Subject: Powered gait trainer, first units

Hello,

We are a start-up of two physiotherapists and a control engineer. Three clinics will try our walking trainer with patients who are relearning to walk. We want to place two machines a year, the first in six months. Please design the part that the patient wears: a pneumatic exoskeleton that moves both hips, knees and ankles.

The patient weighs 70 kg and hangs over a treadmill in a harness of his own. The machine hangs from the same hoist on 10 mm ropes, and may weigh 22 kg. Each side moves a leg of 11 kg, of which shank and foot are 4.5 kg. At times he will stand in it with 700 N. The hip should swing 20 degrees each way at 60 degrees/s, the knee from straight to 60 degrees at 120, and the ankle 15 up and 25 down at 80. Expect three hours of walking a day.

Patients are 1.60 to 1.85 m tall, with hips 300 to 380 mm wide. One therapist must get them in from the front, and set every size by hand or with one common key. The treadmill's rails are 700 mm apart, and the machine must fit between them at any setting.

Our cabinet supplies air at 6 bar through two 6 mm lines for each joint, and reads positions at 5 V. Your work ends at a plug on the floor.

A stuck valve must not drive a joint past its range, nor more than a quarter over the speeds above. Without air, a leg may sink but not drop. Hands are always near the legs, so moving joints should not trap fingers. Whatever touches the patient must be smooth and survive wiping with disinfectant.

A small machine shop and the orthopaedic workshop next door will build it: two people, with no production moulds or press tools.

Regards

The designer's answer:

**What a hanging leg asks of the hip**

The hip decides the size of everything, so I start there. I allow 7 kg for the machine's own leg. With the tallest patient, his 11 kg act about 0.40 m below the hip and mine about 0.41 m. At 20 degrees that is (11 x 0.40 + 7 x 0.41) x 9.81 x sin 20 = 24 N m. If his pelvis leans back 15 degrees, the thigh can stand 35 degrees from plumb, and the same sum gives 41 N m. For the knee I put the 4.5 kg at the sole, which is pessimistic: 4.5 x 9.81 x 0.52 = 23 N m with the shank level, and about 7 more for the machine. The ankle only lifts a foot and stretches a stiff calf.

I put one metal leg down the outside of each limb. Bars on the inner side as well would halve the bending, but they would meet between the knees. The price is a side moment at every hinge. Leg and machine weigh about 177 N and hang at most 89 mm inboard of the hip bearings, which makes 16 N m.

**Two cylinders that push and pull**

Air muscles are light, but the hip needs 2 x 52 x sin 20 = 36 mm of travel. A muscle that shortens by a fifth would be 180 mm long before its ends are added, and I have 150 mm between pins. A single 40 mm cylinder gives about 29 N m when it pulls, and puts its whole force on the hinge. So hip and knee each get a pair of 32 mm cylinders, one in front of the link and one behind, with crossed chambers. At 6 bar one pushes 483 N while the other pulls 415 N, and of their force the hinge sees only the 68 N between them. At the hip's worst angle the arm is 48.8 mm: 898 N x 0.0488 x 0.95 for friction = 41.6 N m. A pair of 25 mm cylinders would give 25 N m, with almost nothing in hand even when the patient is upright. The knee gets 37 N m on a 50 mm crank. One cylinder is enough for the ankle: at least 17 N m, and 24 at best.

The strokes are 45, 60 and 40 mm at hip, knee and ankle, so that the joint's stop is met before a piston bottoms. The stop is a 10 mm steel pin in an arc-shaped pocket, with a steel plug at each end of the working range. Polyurethane plugs 2 degrees outside it would knock less, but a stuck valve could squeeze them by about 2 degrees more at the ankle and 4 at hip and knee. The pocket is blind and the neighbouring plate covers it, so no finger gets in.

The valves are not mine, so the speed limit has to be on the leg. Every cylinder port has a fixed orifice in its fitting. One orifice ahead of each pair would be simpler, but a cross tube that came off would take the braking with it. The holes go with the piston's area, so that the two chambers on a line keep about the same pressure. At the hip they are 0.62 mm behind the piston and 0.58 mm on the rod side, together 0.57 mm2. Choked air leaves at about 200 m/s x 0.8 x 0.57 mm2 = 90 cm3/s. The two chambers on a line sweep 15 cm2, so the crank moves at 60 mm/s, or 66 degrees/s. Near the ends of travel the arm is shorter, and the hip can reach about 71.

Knee and ankle lose more of their arm, 43 mm against 50, so I size their orifices there. A 1.2 mm hole for each knee line and 0.7 mm at each ankle port would let them reach about 160 and 120. The knee has 0.85 and 0.78 mm, together 1.045 mm2, which pass 167 cm3/s: 167 / (15 x 4.3) = 2.59 rad/s, or 148 degrees/s, and 128 at the full arm. The ankle has 0.69 mm behind the piston and 0.64 mm on the rod side, which hold it to about 99, and 85 at the full arm. A plug-in strainer on each line keeps dirt out of these small holes. The orifices brake only against air that is already there, so the cabinet must fill both lines to 3 bar before a joint moves.

**Hinges, plates and strips**

All six hinges are alike: two sealed angular contact bearings, 12 x 32 x 10, back to back. Their load lines meet the axis 32 mm apart, so 16 N m becomes 500 N on each. Deep-groove bearings in the same room would have centres 14 mm apart and see more than twice that. The preload depends on two 4 mm lengths, one in the hub and one in the ring between the inner races. At twelve hinges a year I grind each ring to its own hub within 0.005 mm.

The links are 6061-T6 plate, 8 mm thick, milled flat; the mill cuts outline, bearing bores and pockets, and needs no tooling beyond a fixture plate. Most serve both legs. Only the ankle link, 16 mm thick and pocketed from both faces, is handed. Crank pins and hinge pins are 42CrMo4, turned and nickel-plated.

Thigh and shank are each about 0.245 of body height, so 392 to 453 mm. I provide 380 to 460. Telescoping tubes would stand further out, so each link slides on a flat spring-steel strip, 40 x 4 mm. In the plane of walking the thigh strip is weakest across a pair of its screw holes, where the section modulus is about 800 mm3, so 46.5 N m gives 58 MPa. Sideways it gives: the hanging weight bends it away from both links, so at the longest setting about 150 mm are free between its screws and the upper knob. At most 14 N m bend them about 3 degrees, or 45 mm at the foot. That moves the feet apart, and the rails leave room for it. Whether the patient walks well so is to be tested; if not, the strips must be thicker.

The thigh is set by two knobs. A clamp would hold only as well as the therapist had tightened it, so each knob carries a steel spigot that drops into one of a row of holes 10 mm apart. The shank is clamped by two M8 screws into a steel plate: stepless, but it needs a 6 mm key.

**Getting a patient in from the front**

The pelvis frame must stay behind him. Two 12 mm guides carry an end block each side, and a Tr12 x 3 screw with right-hand and left-hand nuts moves both. Its lead angle is 5.2 degrees, so it locks itself. The range is 140 mm, or 23 turns, by a wheel or by the same 6 mm key in either end. The corset's front then opens to about 220 mm.

The corset halves and foot shells curve both ways, so they are formed hot over casts, in 3 mm PETG and 4 mm polypropylene. Thigh and calf shells are flat blanks wrapped round a cast. Polypropylene alone can't carry the drive's force: it is some fifty times softer than aluminium. Each of these shells therefore lies in a 5 mm 5052 cradle that reaches round its back. With 4 mm I estimate 2.7 mm of give at the thigh under 520 N; 5 mm gives less, and how much is still to be tested. A 10 mm 5052 stirrup under each foot shell takes ankle torque and body weight.

**Lines and sensors**

A linear potentiometer lies beside one cylinder of each joint. A rotary one on the axis would stand where the ankle's tubes cross the knee, and they cross there so that they keep their length. Twelve 6 mm tubes and six leads leave a coupling and a sensor box under the rear frame. A loop behind the corset holds the slack for the widest and longest settings.

**Building and mending it**

The rear frame comes first, then the hip brackets and upper thigh links. Each knee is built on the bench with its shells and cylinders, and slides up the thigh strip. Ankle, foot, hip cylinders, corset and tubes follow. A hip cylinder comes off by two clips, a knee cylinder by a clip and the two screws of its clevis, and the ankle's by a clip and a set screw. Only the foam pads and the knobs' sleeves are glued.

**Against the brief**

- Mass, 22 kg: to be tested. I budgeted 17 kg, and the assemblies add up to about 19.4. The parts still missing below must fit in the 2.6 left, so the first machine must be weighed.
- Ropes, 10 mm: met, with a 6 mm shackle each side.
- Ranges: met at all six joints, with plugs at 20 degrees each way, at 0 and 60, and at 15 up and 25 down.
- Speeds: to be tested. The orifices allow them, but I estimate only 33 N m at the hip at full speed. That is enough for an upright patient (24), not for one leaning back 15 degrees (41). Behind their orifices, knee and ankle should keep about 30 and 14, and the knee needs 30 with the shank level. Can your harness keep his pelvis within 4 degrees of upright, where the hip needs 29? Otherwise the hip needs bigger cylinders.
- Leg, 11 kg: met at a standstill with the pelvis upright, 24 N m against 41.6. With the pelvis leaning back it is to be tested, because 41 against 41.6 is no real margin.
- Shank and foot, 4.5 kg: met, 30 N m against 37.
- Standing, 700 N: missed. With all of it on one forefoot, I estimate 165 MPa in a stirrup of 8 mm, against a yield of 193. At 10 mm, with the foot 2 mm further from the lever, it is 165 x 0.8² x 49/47 = 110 MPa. But the ankle can't hold that load (700 x 0.105 = 74 N m) and gives way to its stop. If one leg carries it all up to the ropes, the hip hinge also sees about 62 N m sideways. A pin must lock each ankle for standing. Its place has to be worked out, because the shank strip covers the ankle link's outer face at short settings, and the stop's pocket takes up the inner one. The same 74 N m then reaches knee and hip. It presses a straight knee on its plug, but the hip holds only 41.6 and gives way, so it needs a lock pin too, whose place is also open. On one leg the thigh strip bends sideways with 700 x 0.077 = 54 N m, about 750 MPa at its holes: a hardened grade that bears this must be specified, or a thicker strip.
- Height: met by the links, 380 to 460 mm for 392 to 453. The longest feet overhang the 254 mm foot shell, and need a longer one.
- Hips: met, 274 to 414 mm between the corset's lower nuts.
- Rails, 700 mm: met, about 620 at the widest.
- One therapist, one key: the key is met; entry is missed, as 220 mm won't pass hips of 300. The corset's fronts must become hinged flaps; where they hinge and how they catch has to be worked out.
- Air and 5 V: met, with two 6 mm lines to each joint, 5 V potentiometers and one plug on the floor.
- Stuck valve, speed: not shown. By calculation hip, knee and ankle reach about 71, 148 and 99 degrees/s, against limits of 75, 150 and 100. But the flow factor of 0.8 is a guess, and at 0.82 knee and ankle are over; a joint can also run ahead while it squeezes the air. If they do, they need smaller orifices, and bigger cylinders to keep their torque. The small orifices cost torque at full speed, and the ankle's full arm allows only 85 against 80. Both margins are thin, so the speeds are to be measured.
- Stuck valve, range: met. Steel plugs stop every joint at the ends of its range, and a stalled hip puts 46.5 / 0.036 = 1290 N on its 10 mm pin, only 16 MPa in shear; their knock is to be tested.
- Loss of air: missed. The leg sinks through the orifices. They sit in the cylinder ports, so they still brake when a tube comes off. But they let a loaded knee go at about 130 degrees/s, so 60 degrees take half a second. Check valves with a slow bleed have to be worked out for the ports.
- Fingers: partly missed. The stops are covered, but cranks and rod ends are open. They need covers, for which the rails leave 40 mm a side. Their shape has to be worked out round the tubes and the swinging cylinders.
- Smooth and wipeable: partly missed. Shells and foam wipe clean, though PETG must be tried with your disinfectant. The fabric bands and straps must be washed, and the nuts in the corset and foot shells stand 3 mm proud inside. The bands and straps must be coated webbing with buckles, and the nuts must lie under a foam liner. Where the buckles can sit without pressing on the patient has to be worked out, and so has a liner that follows shells curved both ways.
- Three hours a day: wear of seals and rod ends is to be tested.
- Two a year, the first in six months: nothing needs a mould or press tool; delivery of bought parts is to be confirmed.

Standing apart, the thinnest margin of strength is in the thigh cradle. If the hip stalls against the knee I estimate 177 MPa in a cradle of 4 mm, against 193. At 5 mm it is 177 x 0.8² = 113 MPa. The calf's cradle is cut from the same sheet.

The model that follows doesn't yet have the lock pins at ankle and hip, the check valves, a strip specified for standing, the longer foot shell, the corset's flaps, the covers, the buckled webbing or the liner. All of them hold up its release.

design.py (build123d, millimetres) builds the pieces and their assembly, and ends with product, the parts list, where each made piece names the folder of its shop programs. Its other words: bodies: what moves as one, the first standing still; joins: how the copies of a body hold; joints: a tree, each at 0 in the pose drawn; stops: copies that meet at the end of a range; loops: pins that close a linkage; couples: gears, screws, belts and cables; cables: drawn only; order: each copy with the way it comes from, and how far; show: about six seconds of the product at work; stands: false if it is held, hung or bolted down; mounted: what a wall, door or bench holds; beside: lies by the product; slings: cloth or cord fast to two bodies; carries: the load of its use; yearly: how many are made in a year; spec: the ratings, loads, sizes and flows of such a product; drives: what moves each axis; tools: tool points with their payload; tolerances: datums, sizes and fits that matter, by piece. Part 1 of 3:

FILE: design.py
"""Pneumatic gait exoskeleton: hip, knee and ankle of both legs, driven by ten air cylinders.

Left and right are the wearer's, who faces -y: the left leg is at +x. Sizes along x run outward from the wearer's middle.
Plates are drawn in XY (X backward, Y up) round the hinge that they carry.
"""
import functools
import math
from collections import defaultdict

from build123d import *


# ---------------------------------------------------------------- axes and pose
HIP_Z = 1038                       # the soles hang about 110 above the floor
THIGH, SHANK = 430, 430            # as set
THIGH_SET = SHANK_SET = (-50, 30)  # 380 to 460, for wearers of 1.55 to 1.88 m
WIDTH_SET = (-10, 60)              # each side; it is run out to let the wearer in
# Angles turn about +x: extension at the hip, flexion at the knee, toes down at the ankle.
RANGES = {"hip": (-20, 20), "knee": (0, 60), "ankle": (-15, 25)}   # the controller's
STOPS = RANGES                     # solid buffers are met at the ends of each range
LEAN = 15                          # the empty pelvis hangs back
POSE = {1: {"hip": 15, "knee": 0, "ankle": 0}, -1: {"hip": 16, "knee": 6, "ankle": -11}}
SIDES = {1: "left", -1: "right"}

# ---------------------------------------------------------------- layers of a leg, by their inner faces
PLATE = 8
SHIM = 1
THIGH_X = 164                      # both thigh links
OUTER_X = THIGH_X + PLATE + SHIM   # hip bracket and shank link
STRIP_T, STRIP_W, STRIP_R = 4, 40, 6
CHANNEL, CHANNEL_PLAY = 1, 0.3     # a strip lies this deep in the link that slides on it
THIGH_STRIP_X = THIGH_X + PLATE - CHANNEL
SHANK_STRIP_X = OUTER_X - STRIP_T
ANKLE_T = 2 * PLATE
ANKLE_X = SHANK_STRIP_X + CHANNEL - ANKLE_T   # ankle link
LEVER_X = ANKLE_X - SHIM - PLATE   # foot lever
DISC_R, EAR_R, BAR_W, SHANK_W = 45, 11, 50, 44
SINK_D = {4: 8.96, 5: 11.2, 6: 13.44}   # ISO 10642
CLEAR = {3: 3.4, 4: 4.5, 5: 5.5, 6: 6.6, 8: 9}
PITCH = {3: 0.5, 4: 0.7, 5: 0.8, 6: 1, 8: 1.25, 12: 1.25}   # M12 is fine

# ---------------------------------------------------------------- hinges, inside
# All six run on two sealed angular contact bearings 7201 B, back to back: their lines of load meet the axis 32 apart.
BEARING_BORE, BEARING_D, BEARING_W, BEARING_RING, APART = 12, 32, 10, 18, 4
# The pair keeps its own light preload only between equal lengths: each hinge ring is ground to the measured shoulder of its hub, and stays with that hub.
APART_BAND, RING_MATCH = 0.02, 0.005   # plus or minus: each length, and a ring against its hub's shoulder
HUB_D, HUB_L, HUB_SHOULDER = 38, 2 * BEARING_W + APART, 27
FLANGE_D, FLANGE_T, HUB_CIRCLE = 54, 4, 46
PIN_SEAT, PIN_HEAD_D, PIN_HEAD_T, PIN_THREAD = 14, 26, 3, 13
HINGE_CAP_D, HINGE_CAP_T, LEAD_IN = 36, 5, 0.5
PRESS, RING_PRESS, SLIP = 0.03, 0.01, 0.02
STOP_R, STOP_PIN, STOP_THREAD, STOP_HEAD, STOP_KEY = 36, 10, 12, (17, 4), 6
STOP_SLOT, STOP_DEEP = 11, 6.5     # blind, and under the other plate at every angle, so that no finger gets in
BUFFER_SEAT, BUFFER_D, BUFFER_L = 13 - PRESS, 13, 6
STOP_POCKETS = {"hip": 90, "knee": -90, "ankle": 65}   # the way from the axis to a pocket's middle

# ---------------------------------------------------------------- cylinders and levers
CRANK, HIP_CRANK = 50, 52          # the hip lifts the whole leg
BORE, BARREL_D, ROD_D, AIR_BAR = 32, 34, 12, 6
PISTON, TANG, TANG_R, EYE_W = 12, 11, 9, 12
# Ankle, hip and knee. The pistons would bottom 4, 5.6 and 5.6 degrees or more beyond the buffers.
STROKES = {"short": 40, "medium": 45, "long": 60}
CAPS = {"short": 17, "medium": 17, "long": 25}   # all hold end cushions, the knee's long ones
ROD_OUT, ROD_END_REACH = 4, 21     # the rod's end beyond the body when in; the pin beyond the rod's end
PORT_R, PORT_IN, G18, G18_PITCH = 16, 8.5, 9.728, 0.907   # G1/8 ports
FITTING_H, FITTING_ARM, TUBE_D = 15, 17, 6
SOCKET, TUBE_IN = 11, 8            # a push-in socket's depth, and how far a tube is drawn in it
# The fitting in each cylinder port has a fixed orifice, which works both ways and chokes a little over the joint's rated speed.
# Behind the piston and on the rod side: they go with the piston's area, so that crossed chambers keep about the same pressure. A strainer on each line keeps them clear
STRAINER_D, STRAINER_L, ORIFICES = 10, 18, {"hip": (0.62, 0.58), "knee": (0.85, 0.78), "ankle": (0.69, 0.64)}
PIN_D, PIN_PLAY, PIN_HEX, COLLAR = 8, 0.03, 17, 6
WASHER, THRUST = 1.6, 0.6          # a collar is a washer, a hexagon and a thrust face
CLIP_D, CLIP_T, END_PLAY = 6, 0.7, 0.2
DRIVE_X = OUTER_X + PLATE + COLLAR + EYE_W / 2
ANKLE_DRIVE_X = LEVER_X + PLATE + COLLAR + EYE_W / 2
HIP_PIVOT = (48, -149.5)           # from the hip axis, one each way; the pistons are at mid-stroke with the hip at 0
KNEE_PIVOT = (47, 187)             # from the knee axis, one each way
ANKLE_PIVOT = (-52, 130)           # from the ankle axis
KNEE_LEVER, ANKLE_LEVER = -30, 10  # the levers' slant with the leg straight
CLEVIS_W, CLEVIS_TOP, CLEVIS_SLOT = 22, 20, EYE_W + 2 * END_PLAY
CLEVIS_OUT = 16                    # the knee clevis beyond the cylinder's axis
BLOCK_R = 2
CLEVIS_SCREWS = [(-5.5, 15), (5.5, 15)]
PIVOT_SET_X = 11                   # the set screw on a pivot pin
FORK_W, FORK_BACK, FORK_SCREWS = 36, 8, (-3, 13)
FORK_DOWEL, FORK_DOWEL_AT = (4, 12), sum(FORK_SCREWS) / 2
SENSOR_D, SENSOR_OFF, SENSOR_PIN = 13, 31, 5
SENSOR_STROKES = {"short": 50, "long": 75}
SENSOR_LENGTHS = {"short": 82, "long": 114}
SENSORS = {"short": "short", "medium": "short", "long": "long"}   # the potentiometer beside each cylinder
CLAMP_R, CLAMP_W, CLAMP_SLIT, CLAMP_SCREW_X = 20, 24, 3, 21

# ---------------------------------------------------------------- links
UPPER_END, NOTCH_W, NOTCH_R = -121, BAR_W + 3, 8   # at the shortest setting the lower link stands between the upper link's prongs
THIGH_STRIP = (-58, -331)          # top and bottom, from the hip axis
THIGH_STRIP_SCREWS = [(y, z) for z in (-72, -110) for y in (-11, 11)]
LOWER_TOP, CHANNEL_END = 255, 46   # from the knee axis
KNOBS = (182, 142)                 # from the knee axis
KNOB_D, KNOB_H, KNOB_STUD = 32, 20, 65
SLEEVE_D, SLEEVE_L, SLEEVE_FOOT = 12, 51, (20, 3)
# The thigh strip's slot is a row of holes that overlap. A spigot on each knob's sleeve stands in one of them, and three turns lift it out
INDEX_PITCH, INDEX_D, SPIGOT_D, SPIGOT_L = 10, 13.2, 12.8, 3
KNOB_TURNS, KNOB_OFF = 3, 8        # turns that free the setting, and turns that take a knob off
KNOB_NUT_D, KNOB_NUT_FLANGE = 12, (18, 3)   # pressed into the link
NUT_PLATE = (22, 57, 8)
SHANK_END = -222
SHANK_STRIP = (-138, -358)         # from the knee axis
SHANK_STRIP_SCREWS = [(y, z) for z in (-150, -185) for y in (-11, 11)]
ANKLE_TOP, ANKLE_END_R = 160, 32
ANKLE_POCKET, ANKLE_POCKET_DEEP = (50, 98, 38), 11   # from, to and width; it lightens the link
ANKLE_CLAMPS = (148, 113)          # from the ankle axis
SLOT_PLAY = 0.5
TIE_AT = (0, -108)                 # the tube tie's screw, from the knee axis
BLACK_TIE_AT = (201, -12, -170)    # where the black tie lower down holds the tubes

# ---------------------------------------------------------------- rear frame, from the hip axis
FRAME_Y, FRAME_Z = 154, 82         # the middle of its section
FRAME_DEEP, FRAME_HIGH = 40, 70    # flat bar
HOUSING_L = 110
BLOCK_X = HOUSING_L / 2 - WIDTH_SET[0]
BLOCK_L = OUTER_X - BLOCK_X
GUIDE_D, GUIDE_L, GUIDE_THREAD = 12, 370, 13
GUIDES = [(-8, -22), (-8, 22)]     # across the section
LEAD_AT, LEAD_D, LEAD_L, LEAD_PITCH = (7, 0), 12, 300, 3
LEAD_KEY = 6                       # a key or a cordless driver reaches each end through its bracket, and runs the width out in seconds
BUSH_D, BUSH_L = 16, 25
BUSH_SEAT = GUIDE_L / 2 - BLOCK_X - WIDTH_SET[1]
GUIDE_ROOM, LEAD_ROOM = 19, 13
LEAD_NUT_D, LEAD_NUT_L, DOG_D, DOG_IN = 20, 24, 4, 2.5   # a set screw's dog stands in each nut
WHEEL_D, WHEEL_W = 38, 16
WHEEL_ROOM, WHEEL_CORNER = (WHEEL_W + 2 * END_PLAY, 52, 33), 6.5
GUIDE_SET_X = 40
BRACKET_SCREWS = [(-13, -7), (-13, 7), (13, -27), (13, 27)]
BRACKET_DOWEL, BRACKET_DOWELS = (6, 16), [(13, -15), (13, 15)]
WINDOW = [(84, 68, 13), (112, 82, 16)]   # in the hip bracket
COUPLING = (100, 36, 30)
SENSOR_BOX = (90, 36, 14)
COUPLING_SCREWS = [(-20, 8), (20, 8)]
PORT_PITCH, SOCKET_PITCH = 10, 12
TETHER_D = 27                      # twelve tubes in a sleeve
BUNDLE_Y = 126                     # the tubes pass under the hip bracket here
PLUG, TETHER_END = (70, 50, 36), (400, 640)   # the plug for the control box lies on the floor
SHACKLE_AT = (27, 55)              # over the centre of mass
SHACKLE_D, SHACKLE_L, EYE_BUSH_D = 6, 26, 10
ROPE_D, ROPE_RISE, ROPE_SPREAD = 10, 330, 16   # up to the hoist

# ---------------------------------------------------------------- shells
WALL, FOOT_WALL = 3, 4             # of the corset and of the foot shells
CORSET_BOSS, FOOT_BOSS = (16.5, 25, 40), (14, 45, 9)   # the flats for the spacers: radius, flank and depth
BOSS_LEAN = 15
RAMP, SPACER_D = 1.3, 24
# A backing nut's barrel passes through the shell and bottoms on metal, so that the screw's preload doesn't rest on plastic.
BARREL_NUT_D, BARREL_NUT_L, BARREL_HOLE, BACKING_D, BACKING_T = 12, 12, 12.2, SPACER_D, 3
SPANNER_HOLES, SPANNER_D = [(-8.5, 0), (8.5, 0)], 3
FOOT_AXIS, SOLE = 96, 68
# Rows of the corset's outer skin: z
CORSET = ((-60, -160, 160, -116, 120), (-10, -159, 159, -116, 120), (30, -157, 157, -116, 119), (60, -154, 154, -115, 117), (85, -148, 148, -113, 114),
          (110, -137, 137, -110, 110), (135, -125, 125, -107, 107), (175, -136, 136, -111, 110), (215, -142, 142, -116, 114), (250, -146, 146, -118, 117), (280, -148, 148, -118, 118))
FULLNESS = 2.6
# Seats of the shells' screws: y, z, the shell's distance from its plate, screw length
CORSET_SEATS = [(-52, 34, 20, 30), (66, 20, 20, 30), (62, 92, 25, 35)]    # from the hip axis
STIRRUP_T, STIRRUP_BEND = 10, 15
FOOT_SEATS = [(26, -30, 13, 25), (-26, -31, STIRRUP_T, 20)]               # from the ankle axis
CORSET_EDGE = 45
# Trim lines as corners (x, z, radius): the shell lies to their left, seen from the front.
CORSET_FRONT = [[(185, 236, 0), (138, 236, 12), (112, 260, 30), (68, 260, 10), (49, 83, 8), (84, 70, 60), (118, 44, 80), (148, -6, 5), (185, -6, 0)]]
CORSET_BACK = [[(185, 236, 0), (130, 236, 60), (85, 218, 60), (20, 218, 0)], [(20, -34, 0), (85, -38, 90), (128, -32, 25), (142, -6, 12), (185, -6, 0)]]
FOOT_PLAN = [(0, 32, 34), (4, -149, 39), (16, -110, 46), (135, -22, -100)]   # heel, toes, ball and the waist outside
FOOT_ROUND, FOOT_DRAFT, FOOT_HIGH = 16, 2, 90
FOOT_RIM = [(70, 66, 0), (0, 66, 60), (-38, 50, 30), (-72, 8, 30), (-200, 8, 0)]   # y, z from the sole
# The instep band crosses the ankle at 45 degrees, inside the cup, and closes behind the heel through a slot in each wall.
# The forefoot band goes down through two slots at the ball, and round under the stirrup's tongue
INSTEP_SLOT, INSTEP_AT, INSTEP_SLANT = (27, 4), (40, 23), 45
BALL_SLOTS = [(-25, -105), (45, -105)]
# The stirrup lies under the sole and rises beside the shell to the foot lever
STIRRUP_Y, STIRRUP_TOP, STIRRUP_CORNERS = (-44, 11), -21, (10, 8)
STIRRUP_DEEP = SOLE + 0.15         # room for the scatter of the formed sole
STIRRUP_SOLE = [(18, STIRRUP_Y[1], 5), (18, 46, 17), (-18, 46, 17), (-31, STIRRUP_Y[0], 100), (-18, -128, 18), (28, -128, 18), (14, STIRRUP_Y[0], 8)]
STIRRUP_SCREWS = [(-35, -47), (2, -47), (2, -30)]
# Thigh and calf shells are flat blanks, wrapped hot round a tapered cast. Each lies in an aluminium cradle, which stands on two saddles
# and reaches round its back, as the band of a leg brace does. The cradle takes the drive's force, and the skin meets only the shell
SEAT_PITCH, SEAT_SPREAD, SADDLE_H = 135, 11, 16
CRADLE_T, CRADLE_BENDS, SUNK_BY = 5, 3, 0.3       # the saddle screws' heads lie this far under the cradle's face, which slants
SHELL_NUT_D, SHELL_NUT_HEAD, SHELL_HOLE, NUT_SUNK = 5.5, 10, 5.6, 0.2   # a shell nut's head lies under the shell's face
# seat: the upper saddle's height from the hip or knee axis. link: the link's inner face. out: how far the shell stands off it at the saddles.
# side: the flat on the saddles. front, back: from there on, the bends as (angle, inner radius, flat after it); cone: how far they fan out for each degree.
# edge, cradle: the blanks' corners (forward, up, radius) from the upper seat. window: its middle, length and width; it lightens the calf's cradle.
# The thigh's cradle is the middle point of the knee's brace: it is solid, and its band spans both saddles.
# bands: the heights of the slots on its inner side.
# nuts: where shell and cradle are screwed together
CUFFS = {
    "thigh": dict(wall=4, seat=-184, link=THIGH_X, out=(10, 19), screws=(16, 25), side=48, cone=0.084, bands=(-30, -103),
                  front=[(30, 26, 11), (20, 26, 40)],
                  back=[(36, 28, 13), (36, 38, 14), (36, 47, 14), (36, 38, 14), (36, 26, 48), (30, 26, 11), (20, 26, 40)],
                  edge=[(59, -143, 8), (79, 45, 12), (-26, 38, 40), (-75, 8, 60), (-158, -16, 100), (-222, -9, 100), (-301, -13, 12), (-240, -182, 8), (-202, -182, 100), (-90, -170, 200),
                        (0, -152, 200)],
                  cradle=[(20, -146, 10), (20, 11, 10), (-45, 11, 60), (-142, -50, 12), (-129, -140, 12), (-50, -156, 100)], window=None,
                  nuts=[(0, -55), (0, -122), (2, -68), (2, -104)]),
    "calf": dict(wall=4, seat=-71, link=OUTER_X, out=(18, 23), screws=(25, 30), side=44, cone=0.046, bands=(-45, -190),
                 front=[],
                 back=[(36, 28, 12), (36, 28, 12), (36, 33, 12), (36, 27, 12), (36, 21, 42), (36, 21, 12), (40, 27, 40)],
                 edge=[(22, -255, 8), (22, 22, 10), (-36, 22, 20), (-72, -55, 25), (-123, -55, 60), (-182, -10, 80), (-269, 22, 28), (-213, -272, 12), (-170, -267, 60), (-115, -257, 100),
                       (-45, -253, 100)],
                 cradle=[(20, -146, 10), (20, 11, 10), (-21, 11, 10), (-19, -60, 100), (-70, -116, 40), (-128, -140, 14), (-121, -215, 14), (-62, -205, 20), (-32, -146, 25)], window=(-56, 76, 20),
                 nuts=[(0, -112), (0, -150), (2, -148), (2, -192)]),
}
# Loose hook-and-loop bands hold the wearer's limbs: two to each thigh and calf shell, threaded through its slots and closed round limb, shell and cradle,
# and two to each foot. They are threaded in with the wearer; the empty machine hangs without them, and they lie rolled up by the plug
BAND_SLOT, BAND_BRIDGE, INNER_FLAT = (42, 4), 10, 4
BANDS = {"Thigh": (40, 800, 4), "Calf": (40, 600, 4), "Forefoot": (40, 400, 2), "Instep": (25, 500, 2)}   # width, length, how many
ROLL_CORE, ROLL_PITCH = 12, 46
# Pads are cut flat from closed-cell foam, which wipes clean, and bent warm to the corset; the foam takes up the rest of its curve.
# at: a pad's origin as height, degrees round the corset, distance outside its skin, and the way the pad runs from there.
# folds: the bends as (flat before it, skew, angle, inner radius). edge: the blank's corners.
PADS = {
    "back": dict(wall=6, at=(20, 60, -WALL - 1.5, -89), folds=[(22, -27, 16, 240), (32, 33, -25, 40)], edge=[(-72, -21, 8), (186, -18, 8), (186, 8, 8), (-72, 21, 8)]),
    "armpit": dict(wall=8, at=(243, -43, 8, 10), folds=[(7, -4, 37, 65), (9, 0, 13, 170), (15, 3, 20, 110)], edge=[(-8, -19, 6), (168, -19, 6), (168, 19, 6), (-8, 19, 6)]),
    "left hip": dict(wall=6, at=(-6, -21, -WALL - 0.5, 0), folds=[(6, 0, 17, 75), (33, 0, 20, 70), (7, 0, 38, 70)], edge=[(-6, -30, 6), (154, -30, 4), (154, 30, 4), (-6, 30, 6)]),
    "right hip": dict(wall=6, at=(-5, -8, -WALL, 0), folds=[(6, 0, 10, 185), (7, 0, 28, 75)], edge=[(-6, -15, 6), (96, -15, 6), (96, 15, 6), (-6, 15, 6)]),
}
STRAPS = {"Chest": (217, -1, 1), "Waist": (122, -1, -1), "Back": (162, 1, -1)}   # height, front or back, the side of its loop
STRAP_X, STRAP_W, STRAP_T, ANCHOR_D, ANCHOR_T = 76, 15, 1.5, 20, 3
LOOP_REACH, LOOP_BAR = 22, 3
STRAP_RETURN, STRAP_FOLD = 114, 98   # the return, and its end folded back on it; 120 of them are paid out at the widest setting
STRAP_NUT_D = 5.5

UP = (Align.CENTER, Align.CENTER, Align.MIN)
DOWN = (Align.CENTER, Align.CENTER, Align.MAX)


# ================================================================ drawing aids
def turned(y, z, angle):
    """The point (y, z) turned about +x."""
    c, s = math.cos(math.radians(angle)), math.sin(math.radians(angle))
    return y * c - z * s, y * s + z * c


def belt(circles):
    """The face inside a belt round circles (x, y, r), counter-clockwise; it passes inside those with a negative r."""
    runs = []
    for (x0, y0, r0), (x1, y1, r1) in zip(circles, circles[1:] + circles[:1]):
        way = math.atan2(y1 - y0, x1 - x0) + math.asin(max(-1, min(1, (r0 - r1) / math.hypot(x1 - x0, y1 - y0))))
        out = Vector(math.sin(way), -math.cos(way))
        runs.append((Vector(x0, y0) + out * r0, Vector(x1, y1) + out * r1, Vector(-out.Y, out.X)))
    edges = []
    for (a, b, along), (c, _, _) in zip(runs, runs[1:] + runs[:1]):
        if (b - a).length > 1e-5:
            edges.append(Edge.make_line(a, b))
        if (c - b).length > 1e-5:
            edges.append(Edge.make_tangent_arc(b, along, c))
    return Face(Wire(edges))


def both_ways(half):
    """Circles down the front of a symmetric plate, and their images up its back."""
    return half + [(-x, y, r) for x, y, r in reversed(half) if x]


def rounded(corners):
    """The face inside corners (x, y, radius), counter-clockwise."""
    circles = []
    for k, (x, y, r) in enumerate(corners):
        p = Vector(x, y)
        a, b = ((Vector(*corners[i % len(corners)][:2]) - p).normalized() for i in (k - 1, k + 1))
        centre = p + (a + b) * (r / a.cross(b).length) if r else p
        circles.append((centre.X, centre.Y, math.copysign(r, b.cross(a).Z)))
    return belt(circles)


def arc_slot(radius, middle, half, width):
    """A slot that runs half degrees each way from the direction middle."""
    with BuildSketch(mode=Mode.PRIVATE) as slot:
        SlotArc(Edge.make_circle(radius, start_angle=middle - half, end_angle=middle + half), width)
    return slot.sketch.face()


def lathe(profile):
    """The solid that the closed profile (radius, z) sweeps about Z."""
    return Solid.revolve(Face(Wire.make_polygon([(r, 0, z) for r, z in profile])), 360, Axis.Z)


def tube_profile(bore, outside, length, edge):
    r, big = bore / 2, outside / 2
    return [(r, 0), (big - edge, 0), (big, edge), (big, length - edge), (big - edge, length), (r, length)]


def prism(face, plane, start, end):
    return Solid.extrude(plane.offset(start) * face, plane.z_dir * (end - start))


def box_between(low, high):
    return Solid.make_box(*(b - a for a, b in zip(low, high)), Plane(low))


def holes(points, diameter, z=PLATE):
    """Holes through the plate that is being built."""
    with Locations(*[(x, y, z) for x, y in points]):
        Hole(diameter / 2)


def drilled(plane, points, diameter, depth):
    """Blind holes, which end in the drill's point, into the face that plane lies on."""
    tip = diameter / 2 / math.tan(math.radians(59))
    return [plane * Pos(x, y) * lathe([(0, 0), (0, -depth - tip), (diameter / 2, -depth), (diameter / 2, 0)]) for x, y in points]


def tapped(plane, points, size, depth):
    """Blind threads at their major diameter, drilled three pitches deeper."""
    core, deep = (size - PITCH[size]) / 2, depth + 3 * PITCH[size]
    shape = lathe([(0, 0), (0, -deep - core / math.tan(math.radians(59))), (core, -deep), (core, -depth), (size / 2, -depth), (size / 2, 0)])
    return [plane * Pos(x, y) * shape for x, y in points]


# ================================================================ shells
def row_at(rows, z):
    """The sizes of a skin at z, on a smooth curve through its rows."""
    k = max(i for i in range(len(rows) - 1) if i == 0 or rows[i][0] <= z)
    step = rows[k + 1][0] - rows[k][0]
    t = (z - rows[k][0]) / step

    def slope(i, n):
        a, b = rows[max(i - 1, 0)], rows[min(i + 1, len(rows) - 1)]
        return (b[n] - a[n]) / (b[0] - a[0]) * step
    return [(1 + 2 * t) * (1 - t) ** 2 * rows[k][n] + t * (1 - t) ** 2 * slope(k, n) + t * t * (3 - 2 * t) * rows[k + 1][n] + t * t * (t - 1) * slope(k + 1, n) for n in range(1, 5)]


def skin_point(rows, z, angle):
    x0, x1, y0, y1 = row_at(rows, z)
    c, s, n = math.cos(angle), math.sin(angle), FULLNESS
    r = (abs(c) ** n + abs(s) ** n) ** (-1 / n)
    return Vector((x0 + x1 + (x1 - x0) * r * c) / 2, (y0 + y1 + (y1 - y0) * r * s) / 2, z)


def skin_normal(rows, z, angle):
    around = skin_point(rows, z, angle + 0.01) - skin_point(rows, z, angle - 0.01)
    return around.cross(skin_point(rows, z + 1, angle) - skin_point(rows, z - 1, angle)).normalized()


@functools.cache
def skin(rows, grow=0):
    """The solid inside a skin, grown square to its surface."""
    levels, count, seam = 35, 32, math.pi
    sections = []
    for k in range(levels):
        level = rows[0][0] + (rows[-1][0] - rows[0][0]) * k / (levels - 1)
        points = []
        for i in range(count):
            angle, z = seam + 2 * math.pi * i / count, level
            for _ in range(4):
                z = level - grow * skin_normal(rows, z, angle).Z
            p = skin_point(rows, z, angle) + skin_normal(rows, z, angle) * grow
            points.append((p.X, p.Y, level))
        sections.append(Wire([Edge.make_spline(points, periodic=True, parameters=list(range(count + 1)))]))
    return Solid.make_loft(sections)


def corset_boss(x, y, z, grow):
    """A flat for a spacer, facing +x, on a cone that leans the way the shell does."""
    radius, flank, depth = CORSET_BOSS
    r, spread = radius + grow / math.cos(math.radians(flank)), math.tan(math.radians(flank))
    cone = Pos(x, y, z) * Rot(0, 0, math.copysign(BOSS_LEAN, y)) * Rot(0, 90, 0) * lathe([(0, -depth), (r + depth * spread, -depth), (r - 10 * spread, 10), (0, 10)])
    cone = (cone & box_between((0, -200, -200), (x + grow, 200, 200))).solid()
    return cone if grow else cone.fillet(WALL + 1, cone.faces().sort_by(Axis.X)[-1].edges())


def corset_cast(grow):
    return skin(CORSET, grow).fuse(*[corset_boss(OUTER_X - spacer, y, z, grow) for y, z, spacer, _ in CORSET_SEATS])


def foot_boss(x, y, z, grow):
    """A flat for a spacer, facing +x. It fades out upward in a drafted ramp, so that the shell leaves its last."""
    radius, flank, depth = FOOT_BOSS
    top, spread, r = x + grow, math.tan(math.radians(flank)), radius + grow * math.tan(math.radians(45 - flank / 2))

    def rim(below):
        return Plane.YZ.offset(top - below) * belt([(y, z + up, r + below * spread + up * math.sin(math.radians(FOOT_DRAFT))) for up in (0, FOOT_HIGH - z)]).outer_wire()
    rim_z = z + SPACER_D / 2 - LEAD_IN
    ramp = [(top, z - 50), (top, rim_z), (top + 200 * math.tan(math.radians(RAMP)), rim_z + 200), (top + 20, rim_z + 200), (top + 20, z - 50)]
    return Solid.make_loft([rim(-3), rim(depth)], ruled=True) - prism(Face(Wire.make_polygon(ramp)), Plane.XZ, -100, 100)


def foot_cast(grow):
    """The last: drafted walls on a flat sole with a round edge."""
    flare = grow + (FOOT_HIGH - FOOT_ROUND) * math.tan(math.radians(FOOT_DRAFT))
    with BuildPart() as last:
        with BuildSketch(Plane((0, 0, FOOT_HIGH), x_dir=(1, 0, 0), z_dir=(0, 0, -1))):
            add(belt([(x, -y, r + flare) for x, y, r in reversed(FOOT_PLAN)]))
        extrude(amount=FOOT_HIGH + grow, taper=FOOT_DRAFT)
        fillet(last.edges().group_by(Axis.Z)[0], FOOT_ROUND + grow)
        for y, z, spacer, _ in FOOT_SEATS:
            add(foot_boss(LEVER_X - spacer - FOOT_AXIS, y, z + SOLE, grow))
    return last.part


def kept(lines):
    """The faces that trim lines leave; lines that run the whole width are closed below."""
    if len(lines) == 2 and lines[0][-1][0] == lines[1][0][0]:
        return [rounded(lines[0] + lines[1])]
    across = lambda line: [(line[-1][0], -400, 0), (line[0][0], -400, 0)] if line[0][0] != line[-1][0] else []
    return [rounded(line + across(line)) for line in lines]


def waste(lines, start, end):
    """What trim lines take away between y = start and y = end."""
    return box_between((-200, start, -390), (200, end, 300)).cut(*[prism(face, Plane.XZ, -end - 1, -start + 1) for face in kept(lines)])


def seat_holes(seats, start, lift=0):
    return [Solid.make_cylinder(BARREL_HOLE / 2, 80, Plane((start, y, z + lift), z_dir=(1, 0, 0))) for y, z, _, _ in seats]


@functools.cache
def strap_seat(name):
    """Where a strap is screwed to the left half of the corset, and the normal there."""
    z, way, _ = STRAPS[name]
    low, high = 0, way * math.pi / 2
    for _ in range(30):
        angle = (low + high) / 2
        low, high = (angle, high) if skin_point(CORSET, z, angle).X > STRAP_X else (low, angle)
    return skin_point(CORSET, z, angle), skin_normal(CORSET, z, angle)


def sided(place, side):
    """A place on a left piece, or its image on the right one."""
    left, image = Plane(place), lambda v: Vector(side * v.X, v.Y, v.Z)
    return Location(Plane(image(left.origin), x_dir=image(left.x_dir) * side, z_dir=image(left.z_dir)))


def handed(shape, side):
    with BuildPart() as part:
        add(shape if side > 0 else mirror(shape, Plane.YZ, mode=Mode.PRIVATE))
    return part.part


@functools.cache
def corset_half():
    with BuildPart() as shell:
        add(corset_cast(0))
        add(corset_cast(-WALL), mode=Mode.SUBTRACT)
        add(box_between((CORSET_EDGE, -150, -50), (200, 150, 270)), mode=Mode.INTERSECT)
        add(waste(CORSET_FRONT, -150, 0), mode=Mode.SUBTRACT)
        add(waste(CORSET_BACK, 0, 150), mode=Mode.SUBTRACT)
        add(seat_holes(CORSET_SEATS, 125), mode=Mode.SUBTRACT)
        for name in STRAPS:
            point, normal = strap_seat(name)
            with Locations(Plane(point, z_dir=normal)):
                Cylinder(STRAP_NUT_D / 2 + 0.15, 4 * WALL, mode=Mode.SUBTRACT)
    return shell.part


def cuff_taper(name):
    upper, lower = CUFFS[name]["out"]
    return math.degrees(math.atan2(lower - upper, SEAT_PITCH))


def cuff_seats(name):
    """Where the axes of the saddle screws meet the cradle's inner face."""
    return [(way * SEAT_SPREAD, -k * SEAT_PITCH / math.cos(math.radians(cuff_taper(name)))) for k in (0, 1) for way in (-1, 1)]


def cuff_screws(name, lift=0):
    return [(way * SEAT_SPREAD, CUFFS[name]["seat"] + lift - k * SEAT_PITCH) for k in (0, 1) for way in (-1, 1)]


def wrapped(centre, turn):
    """Where a bend brings the sheet; its axis lies that high over the sheet's underside."""
    return Pos(0, 0, centre) * Rot(0, -turn, 0) * Pos(0, 0, -centre)


def bend_row(folds, wall, way=1):
    """Bends in a row along way * X, from folds (the step across the flat before, angle, inner radius); a positive angle folds up.

    Each is given by where it starts on the blank and on the piece, its turn, the height of its axis and its length."""
    blank, piece, bends = Location(), Location(), []
    for step, angle, radius in folds:
        centre, length = radius + wall if angle > 0 else -radius, way * math.radians(abs(angle)) * (radius + wall / 2)
        bends.append((blank * step, piece * step, way * angle, centre, length))
        blank, piece = blank * step * Pos(length, 0, 0), piece * step * wrapped(centre, way * angle)
    return bends


def span_of(blank, line):
    """From and to where the Y axis of line crosses the blank."""
    box = (line.inverse() * blank & Edge.make_line((0, -400), (0, 400))).bounding_box()
    return box.min.Y, box.max.Y


def bent_strip(blank, wall, start, turn, centre, length):
    """A sector of a tube, with the edges that the blank has there."""
    def section(low, high, over):
        return Wire.make_polygon([(0, low, -over), (0, high, -over), (0, high, wall + over), (0, low, wall + over)])
    spare = 1 / abs(length)
    edges = [wrapped(centre, share * turn) * section(*span_of(blank, start * Pos(share * length, 0, 0)), 1) for share in (-spare, 0, 0.2, 0.4, 0.6, 0.8, 1, 1 + spare)]
    return Solid.revolve(Face(section(-400, 400, 0)), abs(turn), Axis((0, 0, centre), (0, -turn, 0))) & Solid.make_loft(edges)


def wrapped_sheet(blank, wall, rows):
    """The blank after its rows of bends."""
    beyond = lambda line, way: line * Pos(math.copysign(500, way), 0, 0) * Face.make_rect(1000, 1000)
    base = blank
    with BuildPart() as sheet:
        for bends in rows:
            base = base - beyond(bends[0][0], bends[0][-1])
            for k, (start, place, turn, centre, length) in enumerate(bends):
                end = start * Pos(length, 0, 0)
                flat = blank & beyond(end, length)
                flat = flat - beyond(bends[k + 1][0], length) if k + 1 < len(bends) else flat
                add(place * bent_strip(blank, wall, start, turn, centre, length))
                add(place * wrapped(centre, turn) * end.inverse() * prism(flat.face(), Plane.XY, 0, wall))
        add(prism(base.face(), Plane.XY, 0, wall))
    return sheet.part


def fanned(width, angle):
    """Across a flat whose two edges fan out upward by angle."""
    return Pos(width / 2, 0, 0) * Rot(0, 0, -angle) * Pos(width / 2, 0, 0)


def cuff_folds(name, way):
    """The folds round the back (-1) or the front (1)."""
    c = CUFFS[name]
    table = c["back"] if way < 0 else c["front"]
    before = [(0, 0, c["side"] / 2), *table]
    return [(fanned(way * flat, way * c["cone"] * (last + angle) / 2), angle, radius) for (last, _, flat), (angle, radius, _) in zip(before, table)]


def cuff_bends(name):
    """The row round the back, and the row round the front if there is one."""
    return [bend_row(cuff_folds(name, way), CUFFS[name]["wall"], way) for way in (-1, 1) if cuff_folds(name, way)]


def to_middle(name, k):
    """From the end of a bend round the back to the middle of the flat after it."""
    c = CUFFS[name]
    return fanned(-c["back"][k][2] / 2, -c["cone"] * c["back"][k][0] / 2)


@functools.cache
def cuff_blank(name):
    c, (start, _, _, _, length) = CUFFS[name], cuff_bends(name)[0][INNER_FLAT]
    inner_side = start * Pos(length, 0, 0) * to_middle(name, INNER_FLAT)
    with BuildSketch() as blank:
        add(rounded(c["edge"]))
        with Locations(*[inner_side * Pos(way * BAND_BRIDGE / 2, y) for y in c["bands"] for way in (-1, 1)]):
            SlotOverall(*BAND_SLOT, rotation=90, mode=Mode.SUBTRACT)
    return blank.sketch.face()


def nut_places(name):
    """Where the shell nuts pass from the shell into the cradle; Z points toward the limb."""
    bends = cuff_bends(name)[0]
    return [bends[k][1] * wrapped(bends[k][3], bends[k][2]) * to_middle(name, k) * Pos(0, y) for k, y in CUFFS[name]["nuts"]]


def sunk_hole(place, diameter, mouth, depth):
    """A countersunk hole down from place."""
    return place * lathe([(0, -depth), (diameter / 2, -depth), (diameter / 2, (diameter - mouth) / 2), (mouth / 2 + 1, 1), (0, 1)])


@functools.cache
def cuff(name):
    """The left shell: the origin lies outside it at the upper seat, X points forward, Y up and Z toward the limb."""
    wall = CUFFS[name]["wall"]
    with BuildPart() as shell:
        add(wrapped_sheet(cuff_blank(name), wall, cuff_bends(name)))
        add([sunk_hole(at * Pos(0, 0, wall), SHELL_HOLE, SHELL_NUT_HEAD + 2 * NUT_SUNK, wall + 1) for at in nut_places(name)], mode=Mode.SUBTRACT)
    return shell.part


def cradle_bends(name):
    return [bend_row([(step, angle, radius + CUFFS[name]["wall"]) for step, angle, radius in cuff_folds(name, -1)[:CRADLE_BENDS]], CRADLE_T, -1)]


def saddle_screw_places(name):
    """The tops of the saddle screws' heads in the cradle; they stand square to the link."""
    return [Pos(x, y, CRADLE_T) * Rot(cuff_taper(name), 0, 0) * Pos(0, 0, -SUNK_BY) for x, y in cuff_seats(name)]


def cradle_blank(name):
    with BuildSketch() as blank:
        add(rounded(CUFFS[name]["cradle"]))
        if CUFFS[name]["window"]:
            middle, long, wide = CUFFS[name]["window"]
            with Locations((0, middle)):
                SlotOverall(long, wide, rotation=90, mode=Mode.SUBTRACT)
    return blank.sketch.face()


@functools.cache
def cradle(name):
    """The left one, with the axes of its shell; the origin lies on its outer face."""
    with BuildPart() as part:
        add(wrapped_sheet(cradle_blank(name), CRADLE_T, cradle_bends(name)))
        add([sunk_hole(at, CLEAR[4], SINK_D[4], 2 * CRADLE_T) for at in saddle_screw_places(name)], mode=Mode.SUBTRACT)
        with Locations(*[Pos(0, 0, CRADLE_T) * at for at in nut_places(name)]):
            Cylinder(SHELL_HOLE / 2, 3 * CRADLE_T, mode=Mode.SUBTRACT)
    return part.part


def saddle_length(name, k):
    """From the link to the cradle; the calf's lower saddle stands on the strip."""
    return CUFFS[name]["out"][k] - CRADLE_T / math.cos(math.radians(cuff_taper(name))) - saddle_foot(name, k)


def saddle_foot(name, k):
    return STRIP_T if (name, k) == ("calf", 1) else 0


def saddle_outline():
    return belt([(way * SEAT_SPREAD, 0, SADDLE_H / 2) for way in (-1, 1)])


def saddle(name, k):
    """From the link's face. Its top slopes with the cradle, so that the screws clamp metal only."""
    length = saddle_length(name, k)
    with BuildPart() as part:
        extrude(saddle_outline(), amount=length + 2, dir=(0, 0, 1))
        split(bisect_by=Plane(Pos(0, 0, length) * Rot(-cuff_taper(name), 0, 0)), keep=Keep.BOTTOM)
        holes([(way * SEAT_SPREAD, 0) for way in (-1, 1)], CLEAR[4], length + 2)
    return part.part


def foot_side_view():
    return rounded(FOOT_RIM + [(FOOT_RIM[-1][0], -5, 0), (FOOT_RIM[0][0], -5, 0)])


@functools.cache
def foot_shell():
    with BuildPart() as shell:
        add(foot_cast(0))
        add(foot_cast(-FOOT_WALL), mode=Mode.SUBTRACT)
        add(prism(foot_side_view(), Plane.YZ, -100, 100), mode=Mode.INTERSECT)
        add(seat_holes(FOOT_SEATS, 20, SOLE), mode=Mode.SUBTRACT)
        with BuildSketch(Plane.YZ), Locations(INSTEP_AT):
            SlotOverall(*INSTEP_SLOT, rotation=INSTEP_SLANT)
        extrude(amount=60, both=True, mode=Mode.SUBTRACT)
        with BuildSketch(), Locations(*BALL_SLOTS):
            SlotOverall(*BAND_SLOT, rotation=90)
        extrude(amount=FOOT_ROUND, mode=Mode.SUBTRACT)
    return shell.part


def stirrup_root():
    """Where the stirrup's bend starts, from the foot's axis."""
    return LEVER_X - FOOT_AXIS - STIRRUP_T - STIRRUP_BEND


@functools.cache
def stirrup():
    """From the foot's axis, on the face that the sole lies on."""
    (front, back), root, top = STIRRUP_Y, stirrup_root(), STIRRUP_TOP + STIRRUP_DEEP
    upright = Plane.YZ.offset(root + STIRRUP_BEND)
    with BuildPart() as part:
        with BuildSketch():
            add(rounded([(root, front, 0), (root, back, 0), *STIRRUP_SOLE]))
        extrude(amount=-STIRRUP_T)
        revolve(part.faces().sort_by(Axis.X)[-1], Axis((root, 0, STIRRUP_BEND), (0, -1, 0)), 90)
        with BuildSketch(upright):
            add(rounded([(front, STIRRUP_BEND, 0), (back, STIRRUP_BEND, 0), (back, top, STIRRUP_CORNERS[1]), (front, top, STIRRUP_CORNERS[0])]))
        extrude(amount=STIRRUP_T)
        with Locations(*[Plane((upright.origin.X, y, z + STIRRUP_DEEP), z_dir=(-1, 0, 0)) for y, z in STIRRUP_SCREWS]):
            CounterSinkHole(CLEAR[5] / 2, SINK_D[5] / 2, counter_sink_angle=90)
        # The backing nut's barrel bottoms in the stirrup.
        with Locations(*[Plane((upright.origin.X, y, z + STIRRUP_DEEP), z_dir=(-1, 0, 0)) for y, z, _, _ in FOOT_SEATS[1:]]):
            CounterBoreHole(CLEAR[6] / 2, BARREL_HOLE / 2, BARREL_NUT_L - FOOT_WALL)
    return part.part


def pad_place(name, side):
    z, angle, off, way = PADS[name]["at"]
    normal = skin_normal(CORSET, z, math.radians(angle))
    return sided(Location(Plane(skin_point(CORSET, z, math.radians(angle)) + normal * off, x_dir=(-normal.Y, normal.X, 0), z_dir=-normal)) * Rot(0, 0, way), side)


def pad_bends(name):
    return [bend_row([(Pos(flat, 0, 0) * Rot(0, 0, skew), angle, radius) for flat, skew, angle, radius in PADS[name]["folds"]], PADS[name]["wall"])]


def pad(name, side):
    return handed(wrapped_sheet(rounded(PADS[name]["edge"]), PADS[name]["wall"], pad_bends(name)), side)


def make_left_corset_half():
    return handed(corset_half(), 1)


def make_right_corset_half():
    return handed(corset_half(), -1)


def make_left_thigh_shell():
    return handed(cuff("thigh"), 1)


def make_right_thigh_shell():
    return handed(cuff("thigh"), -1)


def make_left_calf_shell():
    return handed(cuff("calf"), 1)


def make_right_calf_shell():
    return handed(cuff("calf"), -1)


def make_left_foot_shell():
    return handed(foot_shell(), 1)


def make_right_foot_shell():
    return handed(foot_shell(), -1)


def make_left_stirrup():
    return handed(stirrup(), 1)


def make_right_stirrup():
    return handed(stirrup(), -1)


def make_upper_thigh_saddle():
    return saddle("thigh", 0)


def make_lower_thigh_saddle():
    return saddle("thigh", 1)


def make_upper_calf_saddle():
    return saddle("calf", 0)


def make_lower_calf_saddle():
    return saddle("calf", 1)


def make_left_thigh_cradle():
    return handed(cradle("thigh"), 1)


def make_right_thigh_cradle():
    return handed(cradle("thigh"), -1)


def make_left_calf_cradle():
    return handed(cradle("calf"), 1)


def make_right_calf_cradle():
    return handed(cradle("calf"), -1)


def make_left_back_pad():
    return pad("back", 1)


def make_right_back_pad():
    return pad("back", -1)


def make_left_armpit_pad():
    return pad("armpit", 1)


def make_right_armpit_pad():
    return pad("armpit", -1)


def make_left_hip_pad():
    return pad("left hip", 1)


def make_right_hip_pad():
    return pad("right hip", -1)


# ================================================================ plates
def crank_points(slant):
    return [turned(way * CRANK, 0, slant) for way in (-1, 1)]


def hip_cranks():
    return [(way * HIP_CRANK, 0) for way in (-1, 1)]


def hub_screws():
    return [turned(HUB_CIRCLE / 2, 0, angle) for angle in (45, 135, 225, 315)]


def buffer_angle(joint):
    """From the pocket's middle to each buffer."""
    low, high = STOPS[joint]
    return (high - low) / 2 + 2 * math.degrees(math.asin((STOP_PIN + BUFFER_D) / 4 / STOP_R))


def buffer_points(joint):
    return [turned(STOP_R, 0, STOP_POCKETS[joint] + way * buffer_angle(joint)) for way in (-1, 1)]


def stop_pocket(joint):
    """The stop pin's track, with a wider seat at each end that keeps a buffer in."""
    with BuildSketch(mode=Mode.PRIVATE) as track:
        add(arc_slot(STOP_R, STOP_POCKETS[joint], buffer_angle(joint), STOP_SLOT))
        with Locations(*buffer_points(joint)):
            Circle(BUFFER_SEAT / 2)
    return track.sketch.face()


def pocket(face, depth, top=PLATE):
    """What a pocket takes from the top of a plate."""
    return prism(face, Plane.XY, top - depth, top)


def stop_point(joint):
    return turned(STOP_R, 0, STOP_POCKETS[joint] - sum(STOPS[joint]) / 2)


def in_section(points):
    return [(FRAME_Y + y, FRAME_Z + z) for y, z in points]


def hip_bracket_outline():
    back, low, high = FRAME_Y + FRAME_DEEP / 2 - 5, FRAME_Z - FRAME_HIGH / 2 + 5, FRAME_Z + FRAME_HIGH / 2 - 5
    front_seat, rear_seat, top_seat = ((y, z, SPACER_D / 2 + 2) for y, z, _, _ in CORSET_SEATS)
    return belt([(0, 0, DISC_R), (HIP_CRANK, 0, EAR_R), rear_seat, (106, 22, -25), (back, low, 5), (back, high, 5), (124, high, 5), top_seat, (38, 78, -8), front_seat, (-HIP_CRANK, 0, EAR_R)])


def make_hip_bracket():
    """Carries the corset, the hip bearings and the hip's two crank pins."""
    with BuildPart() as bracket:
        with BuildSketch():
            add(hip_bracket_outline())
            add(belt(WINDOW), mode=Mode.SUBTRACT)
        extrude(amount=PLATE)
        holes([(0, 0)], HUB_D)
        holes(hub_screws(), 4)
        holes(hip_cranks(), 8)
        holes([stop_point("hip")], STOP_THREAD)
        holes([seat[:2] for seat in CORSET_SEATS], CLEAR[6])
        holes(in_section(BRACKET_SCREWS), CLEAR[5])
        holes(in_section(BRACKET_DOWELS), BRACKET_DOWEL[0] + SLIP)
        holes(in_section(GUIDES), GUIDE_ROOM)
        holes(in_section([LEAD_AT]), LEAD_ROOM)
        holes([SHACKLE_AT], EYE_BUSH_D)
        add(tapped(Plane((BUNDLE_Y, FRAME_Z - FRAME_HIGH / 2, PLATE / 2), z_dir=(0, -1, 0)), [(0, 0)], 4, 9), mode=Mode.SUBTRACT)
    return bracket.part


def channel(start, end, width=STRIP_W):
    """The bed of a strip: closed at start, open beyond end."""
    half, low, high = (width + CHANNEL_PLAY) / 2, min(start, end), max(start, end)
    return rounded([(-half, low, 5.5), (half, low, 5.5), (half, high, 5.5), (-half, high, 5.5)])


def upper_link_outline():
    y, z = HIP_PIVOT
    return belt([(0, 0, DISC_R)] + both_ways([(-BAR_W / 2 - 40, -78, -40), (-y, z, EAR_R), (-NOTCH_W / 2 - 5, z - EAR_R + 5, 5), (NOTCH_R - NOTCH_W / 2, UPPER_END - NOTCH_R, -NOTCH_R)]))


def upper_channel():
    return channel(THIGH_STRIP[0] + 1, UPPER_END - 8)


def hip_pivots():
    return [(way * HIP_PIVOT[0], HIP_PIVOT[1]) for way in (-1, 1)]


def make_upper_thigh_link():
    with BuildPart() as link:
        with BuildSketch():
            add(upper_link_outline())
        extrude(amount=PLATE)
        add(pocket(stop_pocket("hip"), STOP_DEEP), mode=Mode.SUBTRACT)
        add(pocket(upper_channel(), CHANNEL), mode=Mode.SUBTRACT)
        holes([(0, 0)], PIN_SEAT)
        holes(hip_pivots(), 8)
        holes(THIGH_STRIP_SCREWS, 5)
    return link.part


def lower_link_outline():
    y, z = KNEE_PIVOT
    end, neck = y + CLEVIS_W / 2 - 2, BAR_W / 2
    return belt(both_ways([(-neck + 5, LOWER_TOP - 5, 5), (-neck - 10, z + 32, -10), (-end, z + 17, 5), (-end, z - 6, 5), (-neck - 12, z - 23, -12),
                           (-neck - 40, 78, -40), (0, 0, DISC_R)]))


def lower_channel():
    return channel(CHANNEL_END, LOWER_TOP + 8)


def clevis_screw_points():
    return [(way * KNEE_PIVOT[0] + y, KNEE_PIVOT[1] + z) for way in (-1, 1) for y, z in CLEVIS_SCREWS]


def knee_pivots():
    return [(way * KNEE_PIVOT[0], KNEE_PIVOT[1]) for way in (-1, 1)]


def make_lower_thigh_link():
    with BuildPart() as link:
        with BuildSketch():
            add(lower_link_outline())
        extrude(amount=PLATE)
        add(pocket(stop_pocket("knee"), STOP_DEEP), mode=Mode.SUBTRACT)
        add(pocket(lower_channel(), CHANNEL), mode=Mode.SUBTRACT)
        holes([(0, 0)], PIN_SEAT)
        holes(clevis_screw_points(), 5)
        holes(knee_pivots(), PIN_D + SLIP)  # the pivot pins go on into the link, and locate their clevises
        holes([(0, z) for z in KNOBS], KNOB_NUT_D)
        holes(cuff_screws("thigh", THIGH), 4)
    return link.part


def shank_link_outline():
    front, back = crank_points(KNEE_LEVER)
    half = SHANK_W / 2
    return belt([(*front, EAR_R), (0, 0, DISC_R), (-half - 40, -78, -40), (10 - half, SHANK_END + 10, 10), (half - 10, SHANK_END + 10, 10),
                 (half + 30, -72, -30), (*back, EAR_R), (0, 0, DISC_R)])


def make_shank_link():
    """Carries the calf shell, the knee bearings and the knee's two crank pins."""
    with BuildPart() as link:
        with BuildSketch():
            add(shank_link_outline())
        extrude(amount=PLATE)
        holes([(0, 0)], HUB_D)
        holes(hub_screws() + [TIE_AT] + cuff_screws("calf"), 4)
        holes(crank_points(KNEE_LEVER), 8)
        holes([stop_point("knee")], STOP_THREAD)
        holes(SHANK_STRIP_SCREWS, 5)
    return link.part


def ankle_link_outline():
    """A lobe behind the hub holds the stop's pocket."""
    half, blend = BAR_W / 2, 10
    neck = lambda r: math.sqrt((r + blend) ** 2 - (half + blend) ** 2)
    return belt([(5 - half, ANKLE_TOP - 5, 5), (-half - blend, neck(ANKLE_END_R), -blend), (0, 0, ANKLE_END_R), (*buffer_points("ankle")[0], DISC_R - STOP_R), (0, 0, DISC_R),
                 (half + blend, neck(DISC_R), -blend), (half - 5, ANKLE_TOP - 5, 5)])


def ankle_channel():
    return channel(12, ANKLE_TOP + 8)


def nut_plate_bed():
    return channel(sum(ANKLE_CLAMPS) / 2 - NUT_PLATE[1] / 2 - 1, ANKLE_TOP + 8, NUT_PLATE[0])


def on_fork(heights):
    """Points on the ankle link's front edge, under the cylinder's axis."""
    return [(-BAR_W / 2, ANKLE_PIVOT[1] + z, ANKLE_DRIVE_X - ANKLE_X) for z in heights]


@functools.cache
def ankle_link():
    """The left one. The strip and the hub's flange lie in its outer face, the nut plate and the stop in its inner one."""
    with BuildPart() as link:
        with BuildSketch():
            add(ankle_link_outline())
        extrude(amount=ANKLE_T)
        add(pocket(ankle_channel(), CHANNEL, ANKLE_T), mode=Mode.SUBTRACT)
        add(prism(stop_pocket("ankle"), Plane.XY, 0, STOP_DEEP), mode=Mode.SUBTRACT)
        add(prism(nut_plate_bed(), Plane.XY, 0, NUT_PLATE[2]), mode=Mode.SUBTRACT)
        add(prism(channel(*ANKLE_POCKET), Plane.XY, 0, ANKLE_POCKET_DEEP), mode=Mode.SUBTRACT)
        with Locations((0, 0, ANKLE_T)):
            CounterBoreHole(HUB_D / 2, FLANGE_D / 2 + 0.5, ANKLE_T - PLATE)
        holes(hub_screws(), 4)
        holes([(0, z) for z in ANKLE_CLAMPS], CLEAR[8], ANKLE_T)
        for at in on_fork(FORK_SCREWS):
            add(tapped(Plane(at, z_dir=(-1, 0, 0)), [(0, 0)], 4, 10), mode=Mode.SUBTRACT)
        add(drilled(Plane(on_fork([FORK_DOWEL_AT])[0], z_dir=(-1, 0, 0)), [(0, 0)], FORK_DOWEL[0], FORK_DOWEL[1] / 2 + 2), mode=Mode.SUBTRACT)
    return link.part


def make_left_ankle_link():
    return handed(ankle_link(), 1)


def make_right_ankle_link():
    return handed(ankle_link(), -1)


def foot_lever_outline():
    """Its disc covers the stop's pocket."""
    (front, low), (back, _) = STIRRUP_SCREWS[:2]
    return belt([(0, 0, DISC_R), (*crank_points(ANKLE_LEVER)[0], EAR_R), (front, low, 8), (back, low, 8), (*FOOT_SEATS[0][:2], SPACER_D / 2)])

def make_foot_lever():
    with BuildPart() as lever:
        with BuildSketch():
            add(foot_lever_outline())
        extrude(amount=PLATE)
        holes([(0, 0)], PIN_SEAT)
        holes(crank_points(ANKLE_LEVER)[:1], 8)
        holes([stop_point("ankle")], STOP_THREAD)
        holes([seat[:2] for seat in FOOT_SEATS], CLEAR[6])
        holes(STIRRUP_SCREWS, 5)
    return lever.part


def strip(ends, screws, slot):
    """A spring strip, screwed to the upper link. The lower link's clamp screws run in its slot, whose ends stop them."""
    with BuildPart() as part:
        with BuildSketch():
            with Locations((0, sum(ends) / 2)):
                RectangleRounded(STRIP_W, ends[0] - ends[1], STRIP_R)
            add(slot, mode=Mode.SUBTRACT)
        extrude(amount=STRIP_T)
        holes(screws, CLEAR[5], STRIP_T)
    return part.part


def index_slot():
    """A hole for every setting of both knobs; their studs pass the round necks between the holes."""
    heights = range(min(KNOBS) - THIGH - THIGH_SET[1], max(KNOBS) - THIGH - THIGH_SET[0] + 1, INDEX_PITCH)
    neck = 0.5
    half = math.sqrt((INDEX_D / 2 + neck) ** 2 - (INDEX_PITCH / 2) ** 2)
    upward = [circle for z in heights for circle in ((0, z, INDEX_D / 2), (half, z + INDEX_PITCH / 2, -neck))][:-1]
    return belt(upward + [(-x, z, r) for x, z, r in upward[-2:0:-1]])


def make_thigh_strip():
    return strip(THIGH_STRIP, THIGH_STRIP_SCREWS, index_slot())


def make_shank_strip():
    top, bottom = max(ANKLE_CLAMPS) - SHANK - SHANK_SET[0], min(ANKLE_CLAMPS) - SHANK - SHANK_SET[1]
    slot = belt([(0, z, (8 + SLOT_PLAY) / 2) for z in (bottom + SLOT_PLAY / 2, top - SLOT_PLAY / 2)])
    with BuildPart() as part:
        add(strip(SHANK_STRIP, SHANK_STRIP_SCREWS, slot))
        holes(cuff_screws("calf")[2:], CLEAR[4], STRIP_T)
    return part.part


def nut_plate_holes():
    return [(0, way * (ANKLE_CLAMPS[0] - ANKLE_CLAMPS[1]) / 2) for way in (-1, 1)]


def make_nut_plate():
    # The steel thread for both length screws of a shank
    wide, long, thick = NUT_PLATE
    with BuildPart() as plate:
        with BuildSketch():
            RectangleRounded(wide, long, STRIP_R)
        extrude(amount=thick)
        holes(nut_plate_holes(), 8, thick)
    return plate.part


def clamp_outline():
    half, r = CLAMP_W / 2, 3.5
    x = math.sqrt((CLAMP_R + r) ** 2 - (half + r) ** 2)
    return belt([(0, 0, CLAMP_R), (x, -half - r, -r), (CLAMP_SCREW_X + 5, 2 - half, 2), (SENSOR_OFF, 0, SENSOR_D / 2 + 3), (CLAMP_SCREW_X + 5, half - 2, 2), (x, half + r, -r)])


def make_sensor_clamp():
    """One screw across the slit draws it shut on the cylinder and the potentiometer."""
    with BuildPart() as clamp:
        with BuildSketch():
            add(clamp_outline())
            with Locations((SENSOR_OFF / 2, 0)):
                Rectangle(SENSOR_OFF, CLAMP_SLIT, mode=Mode.SUBTRACT)
        extrude(amount=PLATE)
        holes([(0, 0)], BARREL_D)
        holes([(SENSOR_OFF, 0)], SENSOR_D)
        for way, diameter in ((-1, CLEAR[3]), (1, 3)):
            with Locations(Plane((CLAMP_SCREW_X, 0, PLATE / 2), z_dir=(0, way, 0))):
                Cylinder(diameter / 2, CLAMP_W / 2, align=UP, mode=Mode.SUBTRACT)
    return clamp.part


# ================================================================ blocks
CLEVIS_IN = DRIVE_X - THIGH_X - PLATE
FORK_REACH = -ANKLE_PIVOT[0] - BAR_W / 2


def make_knee_clevis():
    """Round the pivot of a knee cylinder; it lies on the link with its -x face."""
    with BuildPart() as clevis:
        add(box_between((-CLEVIS_IN, -CLEVIS_W / 2, -TANG_R), (CLEVIS_OUT, CLEVIS_W / 2, CLEVIS_TOP)))
        fillet(clevis.edges().filter_by(Axis.X), BLOCK_R)
        add(box_between((-CLEVIS_SLOT / 2, -CLEVIS_W, -TANG_R), (CLEVIS_SLOT / 2, CLEVIS_W, TANG_R + 1)), mode=Mode.SUBTRACT)
        with Locations(Plane.YZ.offset(CLEVIS_OUT)):
            Hole((PIN_D + SLIP) / 2)
            with Locations(*CLEVIS_SCREWS):
                Hole(CLEAR[5] / 2)
        with Locations(Plane.XZ), Locations((PIVOT_SET_X, 0)):
            Cylinder(2, CLEVIS_W, align=UP, mode=Mode.SUBTRACT)
    return clevis.part


def make_ankle_fork():
    """Round the pivot of an ankle cylinder; it lies on the link's front edge with its +y face."""
    with BuildPart() as fork:
        add(box_between((-FORK_W / 2, -TANG_R - 1, -TANG_R), (FORK_W / 2, FORK_REACH, CLEVIS_TOP)))
        fillet(fork.edges().filter_by(Axis.Y), BLOCK_R)
        add(box_between((-CLEVIS_SLOT / 2, -TANG_R - 1, -TANG_R), (CLEVIS_SLOT / 2, FORK_REACH - FORK_BACK, CLEVIS_TOP)), mode=Mode.SUBTRACT)
        with Locations(Plane.YZ.offset(FORK_W / 2)):
            Hole((PIN_D + SLIP) / 2)
        with Locations(Plane.XZ), Locations(*[(0, z) for z in FORK_SCREWS]):
            Hole(CLEAR[4] / 2)
        with Locations(Plane.XZ), Locations((0, FORK_DOWEL_AT)):
            Hole((FORK_DOWEL[0] + SLIP) / 2)
        with Locations(Plane.XZ), Locations((PIVOT_SET_X, 0)):
            Cylinder(2, FORK_W, align=UP, mode=Mode.SUBTRACT)
    return fork.part
